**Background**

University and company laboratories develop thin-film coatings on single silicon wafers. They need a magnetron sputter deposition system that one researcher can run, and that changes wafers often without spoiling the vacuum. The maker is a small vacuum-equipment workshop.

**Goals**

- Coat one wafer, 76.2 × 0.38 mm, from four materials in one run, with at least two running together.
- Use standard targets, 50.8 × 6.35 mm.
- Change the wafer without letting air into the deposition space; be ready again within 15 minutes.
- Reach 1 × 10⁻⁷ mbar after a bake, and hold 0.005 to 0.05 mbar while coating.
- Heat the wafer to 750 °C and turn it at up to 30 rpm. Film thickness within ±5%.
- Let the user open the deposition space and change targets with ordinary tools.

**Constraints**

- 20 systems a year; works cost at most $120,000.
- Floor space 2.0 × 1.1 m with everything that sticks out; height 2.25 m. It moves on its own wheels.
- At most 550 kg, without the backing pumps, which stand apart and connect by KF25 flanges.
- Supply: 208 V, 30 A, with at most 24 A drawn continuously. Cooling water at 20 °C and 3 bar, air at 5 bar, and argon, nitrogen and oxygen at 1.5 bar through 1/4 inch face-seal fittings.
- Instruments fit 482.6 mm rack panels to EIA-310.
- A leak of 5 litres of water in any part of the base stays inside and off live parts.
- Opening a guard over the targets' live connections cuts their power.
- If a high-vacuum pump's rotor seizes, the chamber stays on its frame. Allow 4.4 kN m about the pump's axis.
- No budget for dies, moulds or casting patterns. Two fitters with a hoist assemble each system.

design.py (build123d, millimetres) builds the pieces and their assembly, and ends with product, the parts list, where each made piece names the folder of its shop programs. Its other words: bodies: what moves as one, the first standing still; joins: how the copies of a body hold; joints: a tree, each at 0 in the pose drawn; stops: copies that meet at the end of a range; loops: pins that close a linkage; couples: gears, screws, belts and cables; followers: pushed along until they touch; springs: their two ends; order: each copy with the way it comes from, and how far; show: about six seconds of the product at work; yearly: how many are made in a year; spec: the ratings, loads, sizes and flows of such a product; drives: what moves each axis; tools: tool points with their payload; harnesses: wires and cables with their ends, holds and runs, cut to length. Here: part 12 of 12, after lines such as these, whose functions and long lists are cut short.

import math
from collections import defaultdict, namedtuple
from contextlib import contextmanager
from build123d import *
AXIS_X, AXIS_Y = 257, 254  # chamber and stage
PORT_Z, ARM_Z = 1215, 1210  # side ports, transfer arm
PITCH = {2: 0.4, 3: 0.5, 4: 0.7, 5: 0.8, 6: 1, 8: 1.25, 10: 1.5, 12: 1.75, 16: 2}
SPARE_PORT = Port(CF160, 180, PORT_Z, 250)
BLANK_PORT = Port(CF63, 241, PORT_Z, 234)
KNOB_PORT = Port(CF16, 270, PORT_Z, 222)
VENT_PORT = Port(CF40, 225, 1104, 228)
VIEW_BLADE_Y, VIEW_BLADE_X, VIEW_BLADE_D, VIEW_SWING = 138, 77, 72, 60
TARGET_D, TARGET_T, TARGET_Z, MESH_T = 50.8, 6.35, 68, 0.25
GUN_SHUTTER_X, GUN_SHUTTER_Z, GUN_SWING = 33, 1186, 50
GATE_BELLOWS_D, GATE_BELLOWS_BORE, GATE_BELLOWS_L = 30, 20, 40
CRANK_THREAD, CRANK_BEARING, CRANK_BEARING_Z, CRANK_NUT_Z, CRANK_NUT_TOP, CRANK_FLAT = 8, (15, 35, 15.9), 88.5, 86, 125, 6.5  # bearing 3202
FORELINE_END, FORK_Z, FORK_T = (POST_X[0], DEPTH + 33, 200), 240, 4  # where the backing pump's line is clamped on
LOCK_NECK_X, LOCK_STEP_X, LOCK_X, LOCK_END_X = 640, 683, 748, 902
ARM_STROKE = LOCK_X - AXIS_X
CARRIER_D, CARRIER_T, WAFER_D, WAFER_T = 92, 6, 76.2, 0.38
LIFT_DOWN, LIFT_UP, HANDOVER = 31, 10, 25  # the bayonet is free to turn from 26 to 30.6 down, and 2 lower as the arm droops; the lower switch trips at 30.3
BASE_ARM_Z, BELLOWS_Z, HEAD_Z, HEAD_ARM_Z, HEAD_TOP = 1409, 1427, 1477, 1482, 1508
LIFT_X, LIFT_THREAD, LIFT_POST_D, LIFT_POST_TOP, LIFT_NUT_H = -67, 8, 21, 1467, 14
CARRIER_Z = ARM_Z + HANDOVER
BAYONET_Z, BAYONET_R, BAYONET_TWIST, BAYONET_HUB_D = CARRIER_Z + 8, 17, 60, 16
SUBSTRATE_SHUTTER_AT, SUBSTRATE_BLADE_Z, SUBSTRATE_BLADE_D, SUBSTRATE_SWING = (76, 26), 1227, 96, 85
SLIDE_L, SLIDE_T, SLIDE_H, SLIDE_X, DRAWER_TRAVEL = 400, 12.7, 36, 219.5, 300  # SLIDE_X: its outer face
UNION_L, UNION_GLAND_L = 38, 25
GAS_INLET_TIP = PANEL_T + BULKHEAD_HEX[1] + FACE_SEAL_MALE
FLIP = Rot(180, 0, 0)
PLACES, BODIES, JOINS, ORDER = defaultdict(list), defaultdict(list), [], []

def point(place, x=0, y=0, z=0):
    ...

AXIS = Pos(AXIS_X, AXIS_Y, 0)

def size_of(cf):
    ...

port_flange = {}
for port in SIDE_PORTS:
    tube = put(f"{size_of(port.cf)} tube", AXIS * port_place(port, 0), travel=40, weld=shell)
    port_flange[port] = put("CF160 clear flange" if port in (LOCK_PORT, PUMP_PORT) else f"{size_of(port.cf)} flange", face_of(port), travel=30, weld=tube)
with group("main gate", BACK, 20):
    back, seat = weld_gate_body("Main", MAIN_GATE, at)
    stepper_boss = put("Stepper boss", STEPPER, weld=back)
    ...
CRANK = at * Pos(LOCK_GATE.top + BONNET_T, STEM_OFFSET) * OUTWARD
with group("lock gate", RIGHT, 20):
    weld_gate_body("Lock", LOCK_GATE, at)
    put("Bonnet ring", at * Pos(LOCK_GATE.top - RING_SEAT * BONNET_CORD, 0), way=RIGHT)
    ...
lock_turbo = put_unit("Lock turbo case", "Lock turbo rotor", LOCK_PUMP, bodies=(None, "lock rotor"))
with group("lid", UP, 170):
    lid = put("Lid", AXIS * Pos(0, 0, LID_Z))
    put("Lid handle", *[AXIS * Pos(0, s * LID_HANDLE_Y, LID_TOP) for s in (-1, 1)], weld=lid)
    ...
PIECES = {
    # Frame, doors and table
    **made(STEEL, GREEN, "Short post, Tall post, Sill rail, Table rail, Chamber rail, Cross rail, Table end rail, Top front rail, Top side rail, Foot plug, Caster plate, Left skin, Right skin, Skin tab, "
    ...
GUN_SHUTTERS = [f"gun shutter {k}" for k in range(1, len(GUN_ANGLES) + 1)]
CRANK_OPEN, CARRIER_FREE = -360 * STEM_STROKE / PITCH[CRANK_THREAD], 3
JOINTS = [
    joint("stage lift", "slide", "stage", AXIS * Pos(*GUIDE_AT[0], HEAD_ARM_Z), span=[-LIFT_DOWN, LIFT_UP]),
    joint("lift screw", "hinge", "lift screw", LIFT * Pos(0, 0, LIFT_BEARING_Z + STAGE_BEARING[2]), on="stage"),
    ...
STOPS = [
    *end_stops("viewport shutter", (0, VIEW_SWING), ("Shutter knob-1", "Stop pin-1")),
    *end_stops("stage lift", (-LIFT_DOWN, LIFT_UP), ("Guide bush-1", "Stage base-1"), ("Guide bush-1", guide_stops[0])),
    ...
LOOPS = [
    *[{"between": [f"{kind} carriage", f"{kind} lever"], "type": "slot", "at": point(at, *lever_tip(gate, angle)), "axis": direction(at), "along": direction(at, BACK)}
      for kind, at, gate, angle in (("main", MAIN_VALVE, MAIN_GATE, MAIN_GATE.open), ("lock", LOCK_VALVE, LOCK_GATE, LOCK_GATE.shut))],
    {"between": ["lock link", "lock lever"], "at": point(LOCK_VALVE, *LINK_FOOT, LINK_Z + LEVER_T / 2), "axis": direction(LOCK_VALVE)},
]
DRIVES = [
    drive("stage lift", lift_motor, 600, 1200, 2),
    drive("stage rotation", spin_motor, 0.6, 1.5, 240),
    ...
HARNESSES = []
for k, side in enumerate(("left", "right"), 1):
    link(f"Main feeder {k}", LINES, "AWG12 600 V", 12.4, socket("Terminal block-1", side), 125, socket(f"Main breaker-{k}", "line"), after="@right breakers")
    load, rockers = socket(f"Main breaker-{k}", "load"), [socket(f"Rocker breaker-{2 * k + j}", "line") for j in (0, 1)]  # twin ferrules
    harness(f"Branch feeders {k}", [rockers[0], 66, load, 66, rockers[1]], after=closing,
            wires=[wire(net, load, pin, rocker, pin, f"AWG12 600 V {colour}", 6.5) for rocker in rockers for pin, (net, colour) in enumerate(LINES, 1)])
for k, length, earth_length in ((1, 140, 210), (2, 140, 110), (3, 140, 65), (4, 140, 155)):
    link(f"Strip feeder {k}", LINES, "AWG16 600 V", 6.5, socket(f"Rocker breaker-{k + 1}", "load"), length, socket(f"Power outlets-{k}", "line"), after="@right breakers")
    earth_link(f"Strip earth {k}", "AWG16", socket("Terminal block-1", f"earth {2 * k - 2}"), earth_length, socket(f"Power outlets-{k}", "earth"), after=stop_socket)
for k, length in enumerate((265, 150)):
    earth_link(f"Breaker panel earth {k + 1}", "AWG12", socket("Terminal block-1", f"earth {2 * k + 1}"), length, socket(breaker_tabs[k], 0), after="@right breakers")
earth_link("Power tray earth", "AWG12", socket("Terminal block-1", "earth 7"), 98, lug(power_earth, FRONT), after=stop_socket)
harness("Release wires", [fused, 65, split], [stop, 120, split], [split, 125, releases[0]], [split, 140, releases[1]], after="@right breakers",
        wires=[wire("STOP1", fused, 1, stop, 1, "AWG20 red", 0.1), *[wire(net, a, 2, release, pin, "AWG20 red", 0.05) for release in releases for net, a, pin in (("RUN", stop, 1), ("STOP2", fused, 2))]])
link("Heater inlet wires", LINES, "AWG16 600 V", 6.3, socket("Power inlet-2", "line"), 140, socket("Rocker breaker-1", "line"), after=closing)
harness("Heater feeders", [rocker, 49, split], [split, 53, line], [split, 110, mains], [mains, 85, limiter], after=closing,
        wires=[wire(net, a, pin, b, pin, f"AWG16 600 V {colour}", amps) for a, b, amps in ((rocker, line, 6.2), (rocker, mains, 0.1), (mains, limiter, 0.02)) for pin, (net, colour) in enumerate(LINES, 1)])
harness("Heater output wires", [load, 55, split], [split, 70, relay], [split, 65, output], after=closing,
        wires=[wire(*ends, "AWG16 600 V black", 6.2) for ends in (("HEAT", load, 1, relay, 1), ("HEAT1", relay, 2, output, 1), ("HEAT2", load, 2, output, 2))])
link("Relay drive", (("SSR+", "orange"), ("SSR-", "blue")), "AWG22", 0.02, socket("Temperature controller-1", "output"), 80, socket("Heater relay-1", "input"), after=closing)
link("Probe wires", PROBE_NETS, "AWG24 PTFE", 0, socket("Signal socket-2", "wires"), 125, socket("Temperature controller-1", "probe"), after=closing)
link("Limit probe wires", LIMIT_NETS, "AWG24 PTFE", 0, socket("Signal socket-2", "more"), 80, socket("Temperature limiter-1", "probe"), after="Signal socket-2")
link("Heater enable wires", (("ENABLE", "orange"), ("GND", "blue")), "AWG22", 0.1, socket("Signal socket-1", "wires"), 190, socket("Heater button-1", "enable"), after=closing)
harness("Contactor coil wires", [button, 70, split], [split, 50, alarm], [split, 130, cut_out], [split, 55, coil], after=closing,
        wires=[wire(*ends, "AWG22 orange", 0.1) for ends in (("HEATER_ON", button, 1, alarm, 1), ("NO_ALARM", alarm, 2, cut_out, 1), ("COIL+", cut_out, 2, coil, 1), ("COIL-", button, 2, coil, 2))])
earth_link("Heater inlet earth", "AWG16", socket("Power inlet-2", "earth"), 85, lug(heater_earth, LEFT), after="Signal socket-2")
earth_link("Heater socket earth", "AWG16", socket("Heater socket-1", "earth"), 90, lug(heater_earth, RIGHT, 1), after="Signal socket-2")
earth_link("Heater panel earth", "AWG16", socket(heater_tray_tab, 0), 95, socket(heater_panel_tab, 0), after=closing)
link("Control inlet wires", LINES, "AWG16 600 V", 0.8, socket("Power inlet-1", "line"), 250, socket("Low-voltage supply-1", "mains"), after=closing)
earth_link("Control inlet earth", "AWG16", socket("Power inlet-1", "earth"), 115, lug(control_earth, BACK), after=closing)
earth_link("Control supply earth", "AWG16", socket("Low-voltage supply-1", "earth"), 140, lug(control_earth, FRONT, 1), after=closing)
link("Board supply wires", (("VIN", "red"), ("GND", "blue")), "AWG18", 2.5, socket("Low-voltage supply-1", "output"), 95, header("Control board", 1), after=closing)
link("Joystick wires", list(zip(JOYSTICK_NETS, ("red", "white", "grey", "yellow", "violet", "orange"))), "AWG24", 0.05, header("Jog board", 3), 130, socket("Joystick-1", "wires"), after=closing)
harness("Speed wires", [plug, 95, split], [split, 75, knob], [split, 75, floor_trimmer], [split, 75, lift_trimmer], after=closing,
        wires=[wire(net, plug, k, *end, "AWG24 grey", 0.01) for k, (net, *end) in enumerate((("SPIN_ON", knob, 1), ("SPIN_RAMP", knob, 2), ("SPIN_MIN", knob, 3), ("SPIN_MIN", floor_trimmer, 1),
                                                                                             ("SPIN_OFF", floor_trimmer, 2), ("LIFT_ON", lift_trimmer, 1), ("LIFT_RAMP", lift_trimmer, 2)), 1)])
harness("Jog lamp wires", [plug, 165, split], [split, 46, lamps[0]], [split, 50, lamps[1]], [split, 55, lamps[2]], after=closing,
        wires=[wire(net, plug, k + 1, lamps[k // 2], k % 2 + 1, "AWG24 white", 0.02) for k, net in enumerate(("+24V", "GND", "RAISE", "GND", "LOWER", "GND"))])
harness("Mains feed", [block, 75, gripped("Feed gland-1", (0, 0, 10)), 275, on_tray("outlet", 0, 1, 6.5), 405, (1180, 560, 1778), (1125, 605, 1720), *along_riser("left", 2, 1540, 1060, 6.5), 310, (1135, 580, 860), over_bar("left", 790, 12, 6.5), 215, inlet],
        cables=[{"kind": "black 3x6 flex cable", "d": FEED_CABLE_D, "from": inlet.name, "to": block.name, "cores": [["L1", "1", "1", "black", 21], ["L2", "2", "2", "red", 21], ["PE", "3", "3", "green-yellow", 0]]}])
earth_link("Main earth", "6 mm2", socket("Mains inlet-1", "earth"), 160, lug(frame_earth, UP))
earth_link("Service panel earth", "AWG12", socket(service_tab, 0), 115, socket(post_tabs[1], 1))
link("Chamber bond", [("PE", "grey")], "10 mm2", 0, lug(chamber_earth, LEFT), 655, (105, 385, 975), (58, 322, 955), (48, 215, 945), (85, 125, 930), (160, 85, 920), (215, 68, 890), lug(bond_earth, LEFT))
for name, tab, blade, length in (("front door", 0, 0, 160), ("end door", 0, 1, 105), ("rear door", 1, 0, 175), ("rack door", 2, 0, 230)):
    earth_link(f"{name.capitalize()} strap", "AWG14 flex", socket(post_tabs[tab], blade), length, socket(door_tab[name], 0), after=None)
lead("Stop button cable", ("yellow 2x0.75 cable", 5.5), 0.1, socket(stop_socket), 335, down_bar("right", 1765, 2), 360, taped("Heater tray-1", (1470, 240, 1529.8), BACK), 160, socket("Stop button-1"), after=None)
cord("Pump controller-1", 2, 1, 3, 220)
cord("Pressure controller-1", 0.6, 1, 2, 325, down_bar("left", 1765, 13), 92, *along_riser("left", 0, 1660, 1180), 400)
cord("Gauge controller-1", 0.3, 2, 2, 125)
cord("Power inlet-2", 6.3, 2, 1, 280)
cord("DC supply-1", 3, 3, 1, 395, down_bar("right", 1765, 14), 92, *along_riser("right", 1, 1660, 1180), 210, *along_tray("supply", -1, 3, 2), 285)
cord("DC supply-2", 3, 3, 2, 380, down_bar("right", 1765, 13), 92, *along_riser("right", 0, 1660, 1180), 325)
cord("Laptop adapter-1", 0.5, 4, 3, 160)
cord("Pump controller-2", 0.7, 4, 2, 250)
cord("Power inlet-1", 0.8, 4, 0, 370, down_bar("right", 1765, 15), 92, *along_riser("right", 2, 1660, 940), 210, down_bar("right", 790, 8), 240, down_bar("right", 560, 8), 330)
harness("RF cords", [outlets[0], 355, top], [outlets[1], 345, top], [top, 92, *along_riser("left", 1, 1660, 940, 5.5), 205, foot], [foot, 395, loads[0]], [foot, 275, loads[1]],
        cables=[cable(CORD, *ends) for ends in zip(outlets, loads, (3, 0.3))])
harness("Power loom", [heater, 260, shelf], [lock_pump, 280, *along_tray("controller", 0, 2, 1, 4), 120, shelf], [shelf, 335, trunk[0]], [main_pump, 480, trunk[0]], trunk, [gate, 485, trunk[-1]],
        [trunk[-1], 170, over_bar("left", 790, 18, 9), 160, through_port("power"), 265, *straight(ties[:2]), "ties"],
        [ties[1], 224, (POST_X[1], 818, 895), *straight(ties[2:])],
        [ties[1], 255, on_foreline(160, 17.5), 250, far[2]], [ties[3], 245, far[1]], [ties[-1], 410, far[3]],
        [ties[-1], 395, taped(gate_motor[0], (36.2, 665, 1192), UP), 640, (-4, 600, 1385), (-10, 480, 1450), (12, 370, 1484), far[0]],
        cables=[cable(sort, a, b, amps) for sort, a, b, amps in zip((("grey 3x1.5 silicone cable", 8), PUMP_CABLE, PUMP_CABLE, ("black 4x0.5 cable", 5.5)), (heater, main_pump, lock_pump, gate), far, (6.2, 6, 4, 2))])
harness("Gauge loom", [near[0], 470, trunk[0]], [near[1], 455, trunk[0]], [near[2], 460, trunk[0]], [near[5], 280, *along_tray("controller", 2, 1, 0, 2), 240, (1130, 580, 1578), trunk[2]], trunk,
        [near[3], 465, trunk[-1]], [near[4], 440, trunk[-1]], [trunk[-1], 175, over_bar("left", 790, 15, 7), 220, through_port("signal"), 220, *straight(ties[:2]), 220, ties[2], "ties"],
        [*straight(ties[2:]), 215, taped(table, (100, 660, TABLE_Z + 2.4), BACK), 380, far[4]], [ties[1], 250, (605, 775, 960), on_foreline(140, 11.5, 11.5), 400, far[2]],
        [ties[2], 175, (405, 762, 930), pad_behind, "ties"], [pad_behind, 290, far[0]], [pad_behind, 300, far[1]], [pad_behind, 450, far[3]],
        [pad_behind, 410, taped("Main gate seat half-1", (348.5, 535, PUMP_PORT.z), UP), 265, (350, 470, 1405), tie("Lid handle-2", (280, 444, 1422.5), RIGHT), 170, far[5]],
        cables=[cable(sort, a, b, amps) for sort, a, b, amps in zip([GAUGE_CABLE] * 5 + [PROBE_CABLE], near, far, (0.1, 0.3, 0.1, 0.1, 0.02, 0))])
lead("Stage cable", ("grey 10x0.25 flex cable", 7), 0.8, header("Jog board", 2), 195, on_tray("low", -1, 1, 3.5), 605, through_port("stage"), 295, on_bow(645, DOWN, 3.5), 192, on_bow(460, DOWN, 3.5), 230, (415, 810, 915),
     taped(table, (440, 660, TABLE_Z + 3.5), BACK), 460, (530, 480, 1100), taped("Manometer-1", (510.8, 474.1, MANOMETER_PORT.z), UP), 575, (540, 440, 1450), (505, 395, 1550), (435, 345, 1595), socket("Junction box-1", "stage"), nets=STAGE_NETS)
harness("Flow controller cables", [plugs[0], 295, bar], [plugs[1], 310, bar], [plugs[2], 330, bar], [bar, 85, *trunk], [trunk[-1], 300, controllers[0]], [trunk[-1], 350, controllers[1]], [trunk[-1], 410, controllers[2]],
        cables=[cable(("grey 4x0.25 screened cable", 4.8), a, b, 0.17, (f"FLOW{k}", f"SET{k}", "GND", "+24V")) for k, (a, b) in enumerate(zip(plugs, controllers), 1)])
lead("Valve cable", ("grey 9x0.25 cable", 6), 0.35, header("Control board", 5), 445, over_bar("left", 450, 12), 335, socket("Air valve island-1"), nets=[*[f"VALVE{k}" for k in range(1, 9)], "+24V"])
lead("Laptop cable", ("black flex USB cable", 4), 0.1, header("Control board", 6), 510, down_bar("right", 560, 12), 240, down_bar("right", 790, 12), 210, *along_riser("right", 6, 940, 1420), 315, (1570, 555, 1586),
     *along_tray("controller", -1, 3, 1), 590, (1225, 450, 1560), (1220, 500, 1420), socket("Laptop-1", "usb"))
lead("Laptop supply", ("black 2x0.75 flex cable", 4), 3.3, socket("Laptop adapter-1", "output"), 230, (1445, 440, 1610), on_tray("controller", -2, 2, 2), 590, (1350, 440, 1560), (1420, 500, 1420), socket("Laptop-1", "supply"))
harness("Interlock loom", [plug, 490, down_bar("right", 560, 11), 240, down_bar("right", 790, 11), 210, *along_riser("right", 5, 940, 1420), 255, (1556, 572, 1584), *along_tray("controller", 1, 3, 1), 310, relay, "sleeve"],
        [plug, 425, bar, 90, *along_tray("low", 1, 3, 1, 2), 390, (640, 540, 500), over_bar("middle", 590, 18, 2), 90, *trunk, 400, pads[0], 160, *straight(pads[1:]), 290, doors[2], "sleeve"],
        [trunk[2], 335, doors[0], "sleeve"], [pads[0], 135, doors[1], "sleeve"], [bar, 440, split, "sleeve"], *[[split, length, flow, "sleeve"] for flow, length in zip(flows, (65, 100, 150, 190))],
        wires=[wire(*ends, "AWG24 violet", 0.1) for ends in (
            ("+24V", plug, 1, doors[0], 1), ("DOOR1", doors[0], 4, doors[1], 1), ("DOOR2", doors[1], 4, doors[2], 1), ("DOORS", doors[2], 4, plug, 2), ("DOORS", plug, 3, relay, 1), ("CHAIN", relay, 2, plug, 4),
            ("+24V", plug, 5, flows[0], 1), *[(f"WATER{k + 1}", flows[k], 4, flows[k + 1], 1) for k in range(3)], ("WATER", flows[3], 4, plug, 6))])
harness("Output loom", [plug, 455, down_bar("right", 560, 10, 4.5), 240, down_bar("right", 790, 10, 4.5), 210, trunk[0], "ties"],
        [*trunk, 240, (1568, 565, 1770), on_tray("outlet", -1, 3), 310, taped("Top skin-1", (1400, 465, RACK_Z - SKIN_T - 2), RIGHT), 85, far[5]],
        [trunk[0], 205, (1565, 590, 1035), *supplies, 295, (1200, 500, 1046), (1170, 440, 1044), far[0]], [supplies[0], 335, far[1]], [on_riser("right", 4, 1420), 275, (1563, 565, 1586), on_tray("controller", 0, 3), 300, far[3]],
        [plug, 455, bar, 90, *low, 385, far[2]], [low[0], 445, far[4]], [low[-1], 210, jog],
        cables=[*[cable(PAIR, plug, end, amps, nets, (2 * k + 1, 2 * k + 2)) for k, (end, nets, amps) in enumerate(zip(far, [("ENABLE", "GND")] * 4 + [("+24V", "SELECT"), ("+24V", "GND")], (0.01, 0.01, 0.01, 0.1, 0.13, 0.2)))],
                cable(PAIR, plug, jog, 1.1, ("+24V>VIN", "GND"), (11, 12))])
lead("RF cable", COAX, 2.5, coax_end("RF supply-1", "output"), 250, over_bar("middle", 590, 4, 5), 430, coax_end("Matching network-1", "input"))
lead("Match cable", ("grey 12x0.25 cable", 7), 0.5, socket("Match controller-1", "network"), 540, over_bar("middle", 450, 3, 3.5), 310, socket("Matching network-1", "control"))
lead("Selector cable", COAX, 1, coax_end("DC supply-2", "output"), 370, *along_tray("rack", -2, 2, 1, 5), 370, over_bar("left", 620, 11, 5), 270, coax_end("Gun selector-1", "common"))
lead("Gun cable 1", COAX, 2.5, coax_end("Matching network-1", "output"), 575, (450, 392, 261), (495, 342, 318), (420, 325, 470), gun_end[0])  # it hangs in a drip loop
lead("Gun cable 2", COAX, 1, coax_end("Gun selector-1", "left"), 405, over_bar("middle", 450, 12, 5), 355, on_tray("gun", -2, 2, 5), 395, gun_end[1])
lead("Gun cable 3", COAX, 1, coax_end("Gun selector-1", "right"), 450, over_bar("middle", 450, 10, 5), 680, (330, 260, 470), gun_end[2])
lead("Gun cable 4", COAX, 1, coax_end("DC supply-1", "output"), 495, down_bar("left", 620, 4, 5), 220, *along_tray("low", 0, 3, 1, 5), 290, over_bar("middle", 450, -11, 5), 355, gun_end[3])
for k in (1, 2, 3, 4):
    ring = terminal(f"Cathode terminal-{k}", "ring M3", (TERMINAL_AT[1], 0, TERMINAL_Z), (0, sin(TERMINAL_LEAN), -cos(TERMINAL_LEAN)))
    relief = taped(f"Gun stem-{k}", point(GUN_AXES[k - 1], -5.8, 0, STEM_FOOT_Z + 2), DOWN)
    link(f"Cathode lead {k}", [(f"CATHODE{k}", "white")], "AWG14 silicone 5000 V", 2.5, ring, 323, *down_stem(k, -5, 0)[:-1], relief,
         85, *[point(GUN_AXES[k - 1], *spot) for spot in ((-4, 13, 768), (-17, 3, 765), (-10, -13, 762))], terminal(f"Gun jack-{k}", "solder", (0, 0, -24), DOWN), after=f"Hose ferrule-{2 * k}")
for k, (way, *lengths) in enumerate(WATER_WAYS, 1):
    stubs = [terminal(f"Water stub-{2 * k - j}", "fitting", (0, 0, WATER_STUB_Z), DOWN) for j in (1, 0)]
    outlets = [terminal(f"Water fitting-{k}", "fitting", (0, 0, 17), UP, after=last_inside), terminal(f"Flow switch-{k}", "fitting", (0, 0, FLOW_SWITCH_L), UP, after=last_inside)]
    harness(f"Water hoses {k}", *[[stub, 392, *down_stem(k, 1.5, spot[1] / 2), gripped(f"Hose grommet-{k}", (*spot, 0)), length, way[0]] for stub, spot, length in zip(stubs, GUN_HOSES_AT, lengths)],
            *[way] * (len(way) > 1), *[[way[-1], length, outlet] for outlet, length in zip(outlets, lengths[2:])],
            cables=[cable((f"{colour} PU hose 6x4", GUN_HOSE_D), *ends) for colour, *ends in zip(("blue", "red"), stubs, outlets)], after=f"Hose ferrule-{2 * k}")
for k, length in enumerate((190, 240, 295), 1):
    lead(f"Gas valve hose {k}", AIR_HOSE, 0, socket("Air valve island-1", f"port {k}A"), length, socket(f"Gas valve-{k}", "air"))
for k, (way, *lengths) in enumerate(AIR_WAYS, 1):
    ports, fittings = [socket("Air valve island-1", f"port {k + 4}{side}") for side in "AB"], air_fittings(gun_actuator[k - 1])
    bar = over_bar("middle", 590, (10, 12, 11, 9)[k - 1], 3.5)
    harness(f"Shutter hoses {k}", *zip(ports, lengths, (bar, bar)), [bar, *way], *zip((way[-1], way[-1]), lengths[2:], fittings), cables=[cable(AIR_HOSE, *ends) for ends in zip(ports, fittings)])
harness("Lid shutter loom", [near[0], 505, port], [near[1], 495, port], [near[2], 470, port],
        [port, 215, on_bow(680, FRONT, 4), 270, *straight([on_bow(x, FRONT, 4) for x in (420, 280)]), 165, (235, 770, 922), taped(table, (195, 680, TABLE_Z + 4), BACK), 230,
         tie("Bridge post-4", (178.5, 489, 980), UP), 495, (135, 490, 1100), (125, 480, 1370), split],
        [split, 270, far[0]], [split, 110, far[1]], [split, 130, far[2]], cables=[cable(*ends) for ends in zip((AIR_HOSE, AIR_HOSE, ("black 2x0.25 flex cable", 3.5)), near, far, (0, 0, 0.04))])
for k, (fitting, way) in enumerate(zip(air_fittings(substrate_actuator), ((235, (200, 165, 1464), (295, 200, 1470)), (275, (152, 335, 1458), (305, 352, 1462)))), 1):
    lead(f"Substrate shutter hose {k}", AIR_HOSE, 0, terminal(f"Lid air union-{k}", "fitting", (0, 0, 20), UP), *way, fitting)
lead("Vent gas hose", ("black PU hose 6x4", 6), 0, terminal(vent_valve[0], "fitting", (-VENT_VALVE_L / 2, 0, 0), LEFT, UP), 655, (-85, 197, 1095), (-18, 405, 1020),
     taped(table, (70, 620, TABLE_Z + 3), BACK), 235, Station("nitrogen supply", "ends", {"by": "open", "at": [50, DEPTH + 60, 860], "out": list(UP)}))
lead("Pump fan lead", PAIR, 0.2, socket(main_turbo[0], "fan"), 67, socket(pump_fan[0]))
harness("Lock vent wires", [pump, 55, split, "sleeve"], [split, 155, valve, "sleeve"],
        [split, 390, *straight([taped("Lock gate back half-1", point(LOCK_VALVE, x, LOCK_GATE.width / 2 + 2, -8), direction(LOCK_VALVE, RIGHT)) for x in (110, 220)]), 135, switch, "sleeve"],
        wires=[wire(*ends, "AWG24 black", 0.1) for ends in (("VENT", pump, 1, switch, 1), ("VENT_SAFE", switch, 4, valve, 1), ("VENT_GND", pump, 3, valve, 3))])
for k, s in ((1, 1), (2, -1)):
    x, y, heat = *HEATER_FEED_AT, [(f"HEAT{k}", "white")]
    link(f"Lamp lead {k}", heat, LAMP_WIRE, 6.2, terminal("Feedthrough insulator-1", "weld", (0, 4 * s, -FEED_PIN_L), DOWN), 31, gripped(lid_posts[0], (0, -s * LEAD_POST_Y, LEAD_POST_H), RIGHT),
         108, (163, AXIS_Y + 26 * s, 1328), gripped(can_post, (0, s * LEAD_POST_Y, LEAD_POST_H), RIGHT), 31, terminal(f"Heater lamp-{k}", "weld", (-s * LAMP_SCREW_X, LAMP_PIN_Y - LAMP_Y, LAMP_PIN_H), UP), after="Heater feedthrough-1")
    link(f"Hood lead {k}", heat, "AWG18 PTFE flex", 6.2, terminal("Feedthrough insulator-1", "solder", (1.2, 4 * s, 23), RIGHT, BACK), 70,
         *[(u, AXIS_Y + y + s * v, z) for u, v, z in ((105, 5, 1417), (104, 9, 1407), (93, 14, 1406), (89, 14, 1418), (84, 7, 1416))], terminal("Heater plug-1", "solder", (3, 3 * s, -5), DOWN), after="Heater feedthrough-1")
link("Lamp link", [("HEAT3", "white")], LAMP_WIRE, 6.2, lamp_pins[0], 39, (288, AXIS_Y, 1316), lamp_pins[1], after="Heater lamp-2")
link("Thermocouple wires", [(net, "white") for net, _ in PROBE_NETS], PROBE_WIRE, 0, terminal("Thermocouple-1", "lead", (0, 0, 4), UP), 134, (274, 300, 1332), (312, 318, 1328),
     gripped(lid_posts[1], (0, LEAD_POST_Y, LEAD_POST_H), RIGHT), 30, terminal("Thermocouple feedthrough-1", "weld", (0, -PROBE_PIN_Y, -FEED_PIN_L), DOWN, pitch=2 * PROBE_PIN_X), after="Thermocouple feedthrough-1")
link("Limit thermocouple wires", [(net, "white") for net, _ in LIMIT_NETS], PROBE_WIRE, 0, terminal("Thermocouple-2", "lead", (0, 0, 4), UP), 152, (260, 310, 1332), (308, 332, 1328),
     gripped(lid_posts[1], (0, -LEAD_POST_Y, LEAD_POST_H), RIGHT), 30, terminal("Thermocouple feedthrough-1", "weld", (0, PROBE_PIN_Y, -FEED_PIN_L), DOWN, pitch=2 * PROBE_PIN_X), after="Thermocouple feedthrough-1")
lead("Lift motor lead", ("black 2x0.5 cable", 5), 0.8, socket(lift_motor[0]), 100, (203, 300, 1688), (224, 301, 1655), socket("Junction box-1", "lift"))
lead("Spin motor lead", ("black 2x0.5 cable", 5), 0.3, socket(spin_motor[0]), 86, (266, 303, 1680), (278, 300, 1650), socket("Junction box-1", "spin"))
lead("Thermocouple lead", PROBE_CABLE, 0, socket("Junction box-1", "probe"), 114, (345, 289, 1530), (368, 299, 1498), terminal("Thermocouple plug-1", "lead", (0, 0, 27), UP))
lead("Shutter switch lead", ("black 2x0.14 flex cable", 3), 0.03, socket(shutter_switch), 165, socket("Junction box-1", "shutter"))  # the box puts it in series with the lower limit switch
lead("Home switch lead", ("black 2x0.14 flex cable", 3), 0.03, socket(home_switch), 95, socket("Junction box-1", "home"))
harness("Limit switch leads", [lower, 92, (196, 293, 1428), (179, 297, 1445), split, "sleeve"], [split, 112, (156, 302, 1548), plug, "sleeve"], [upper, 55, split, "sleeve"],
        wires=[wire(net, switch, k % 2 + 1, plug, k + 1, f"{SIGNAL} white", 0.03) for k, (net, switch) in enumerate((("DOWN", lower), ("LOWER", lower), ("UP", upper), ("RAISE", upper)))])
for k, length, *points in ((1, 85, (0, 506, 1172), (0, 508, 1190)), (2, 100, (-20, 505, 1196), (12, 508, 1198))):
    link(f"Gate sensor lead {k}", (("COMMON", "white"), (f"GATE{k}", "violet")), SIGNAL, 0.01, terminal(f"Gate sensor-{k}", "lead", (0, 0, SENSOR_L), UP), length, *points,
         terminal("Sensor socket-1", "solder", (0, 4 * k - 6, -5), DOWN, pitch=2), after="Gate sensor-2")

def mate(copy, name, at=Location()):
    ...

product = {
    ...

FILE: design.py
    "joints": JOINTS,
    "stops": STOPS,
    "loops": LOOPS,
    "couples": [{"follows": "lift screw", "drive": "stage lift", "ratio": 360 / PITCH[LIFT_THREAD], "between": ["Lift screw-1", "Lift nut-1"]},
                {"follows": "lock stem", "drive": "lock gate", "ratio": -PITCH[CRANK_THREAD] / 360, "between": ["Gate stem-1", "Crank nut-1"]}],
    "followers": [*[{"joint": f"{kind} disc", "between": [f"Gate disc-{k}", f"Disc stop-{k}"], "toward": -1} for k, kind in enumerate(("main", "lock"), 1)],
                  *[{"joint": name, "between": [plunger, "Limit dog-1"], "toward": 1} for name, (_, plunger) in limit_parts.items()]],
    "springs": [main_spring, lock_spring,
                {"copy": "Stage bellows-1", "from": ["frame", point(AXIS, z=BELLOWS_Z)], "to": ["stage", point(AXIS, z=HEAD_Z)]},
                {"copy": "Gate bellows-1", "from": ["frame", point(CRANK)], "to": ["lock stem", point(CRANK, z=GATE_BELLOWS_L)]}],
    "drives": DRIVES,
    "tools": [{"on": carrier, "at": point(AXIS, z=CARRIER_Z), "payload_kg": 0.1}, {"on": "Paddle-1", "at": [LOCK_X, AXIS_Y, ARM_Z], "payload_kg": 0.5}],
    "harnesses": HARNESSES,
    "order": ORDER,
    "show": [
        {"move": {"lock gate": CRANK_OPEN, "viewport shutter": VIEW_SWING, "laptop drawer": DRAWER_TRAVEL}, "seconds": 0.8},
        {"move": {"transfer arm": ARM_STROKE}, "seconds": 0.7},
        {"move": {"stage lift": -HANDOVER}, "seconds": 0.4},
        {"move": {"stage lift": -HANDOVER - CARRIER_FREE, "bayonet.slide": CARRIER_FREE}, "seconds": 0.2},
        {"move": {"stage rotation": BAYONET_TWIST, "bayonet.turn": -BAYONET_TWIST}, "seconds": 0.3},
        {"move": {"stage rotation": 0, "bayonet.turn": 0}, "seconds": 0.3},
        {"move": {"stage lift": -HANDOVER, "bayonet.slide": 0}, "seconds": 0.2},
        {"move": {"stage lift": 0}, "seconds": 0.4},
        {"move": {"transfer arm": 0}, "seconds": 0.7},
        {"move": {"lock gate": 0, "viewport shutter": 0, "main gate": -60, "substrate shutter": SUBSTRATE_SWING}, "seconds": 0.8},
        {"move": {"substrate shutter": 0, **dict.fromkeys(GUN_SHUTTERS, GUN_SWING)}, "seconds": 0.4},
        {"move": {"stage rotation": 360, "main pump": 2880, "lock pump": 2880, "fan": 1440, "pump fan": 1440}, "seconds": 1.5, "steady": True},
        {"move": {"main gate": 0, "laptop drawer": 0, **dict.fromkeys(GUN_SHUTTERS, 0)}, "seconds": 0.5},
    ],
    "spec": {
        "grams": 450000,  # an estimate: dry, without backing pumps
        "mates": [*[mate(port_flange[port], f"{size_of(port.cf)} flange") for port in (SPARE_PORT, BLANK_PORT, VENT_PORT, KNOB_PORT)], mate("CF100 flange-1", "CF100 flange"), mate("Gate flange-2", "CF160 flange"),
                  mate("Foreline hose-1", "KF25 flange", Pos(*FORELINE_END) * FLIP), mate(lock_turbo[0], "ISO-K63 flange", FLIP),
                  mate("Gas inlet-1", "face seal 1/4 male", Pos(0, 0, GAS_INLET_TIP)), mate("Union body-1", "face seal 1/4 male", Pos(0, 0, UNION_L)),
                  ["Target-1", f"target {TARGET_D}"], mate("Cathode-1", f"gun seat {TARGET_D}", Pos(0, 0, TARGET_Z)), ["Wafer-1", f"wafer {WAFER_D}"], mate(carrier, f"wafer pocket {WAFER_D}", FLIP)],
        "vacuum": ["Shell-1", "Lid-1", "Lock body-1", "Arm tube-1", *[f"{kind} gate {side} half-1" for kind in ("Main", "Lock") for side in ("seat", "back")]],
        "mbar": 5e-8, "bake_c": 120,
        "wetted": ["Union body-1", "Gas line-1", "Shell-1", "Chamber floor-1", "Lid-1", "Ground shield-1", carrier],
        "meets": ["Ar plasma", "O2 plasma", "N2 plasma"],
        "wafer": WAFER_D, "range_c": [20, 850], "rpm": 40, "volts": 208, "watts": 4500,
        "hot": {"Heater lamp-1": 900, "Heater lamp-2": 900},
    },
}
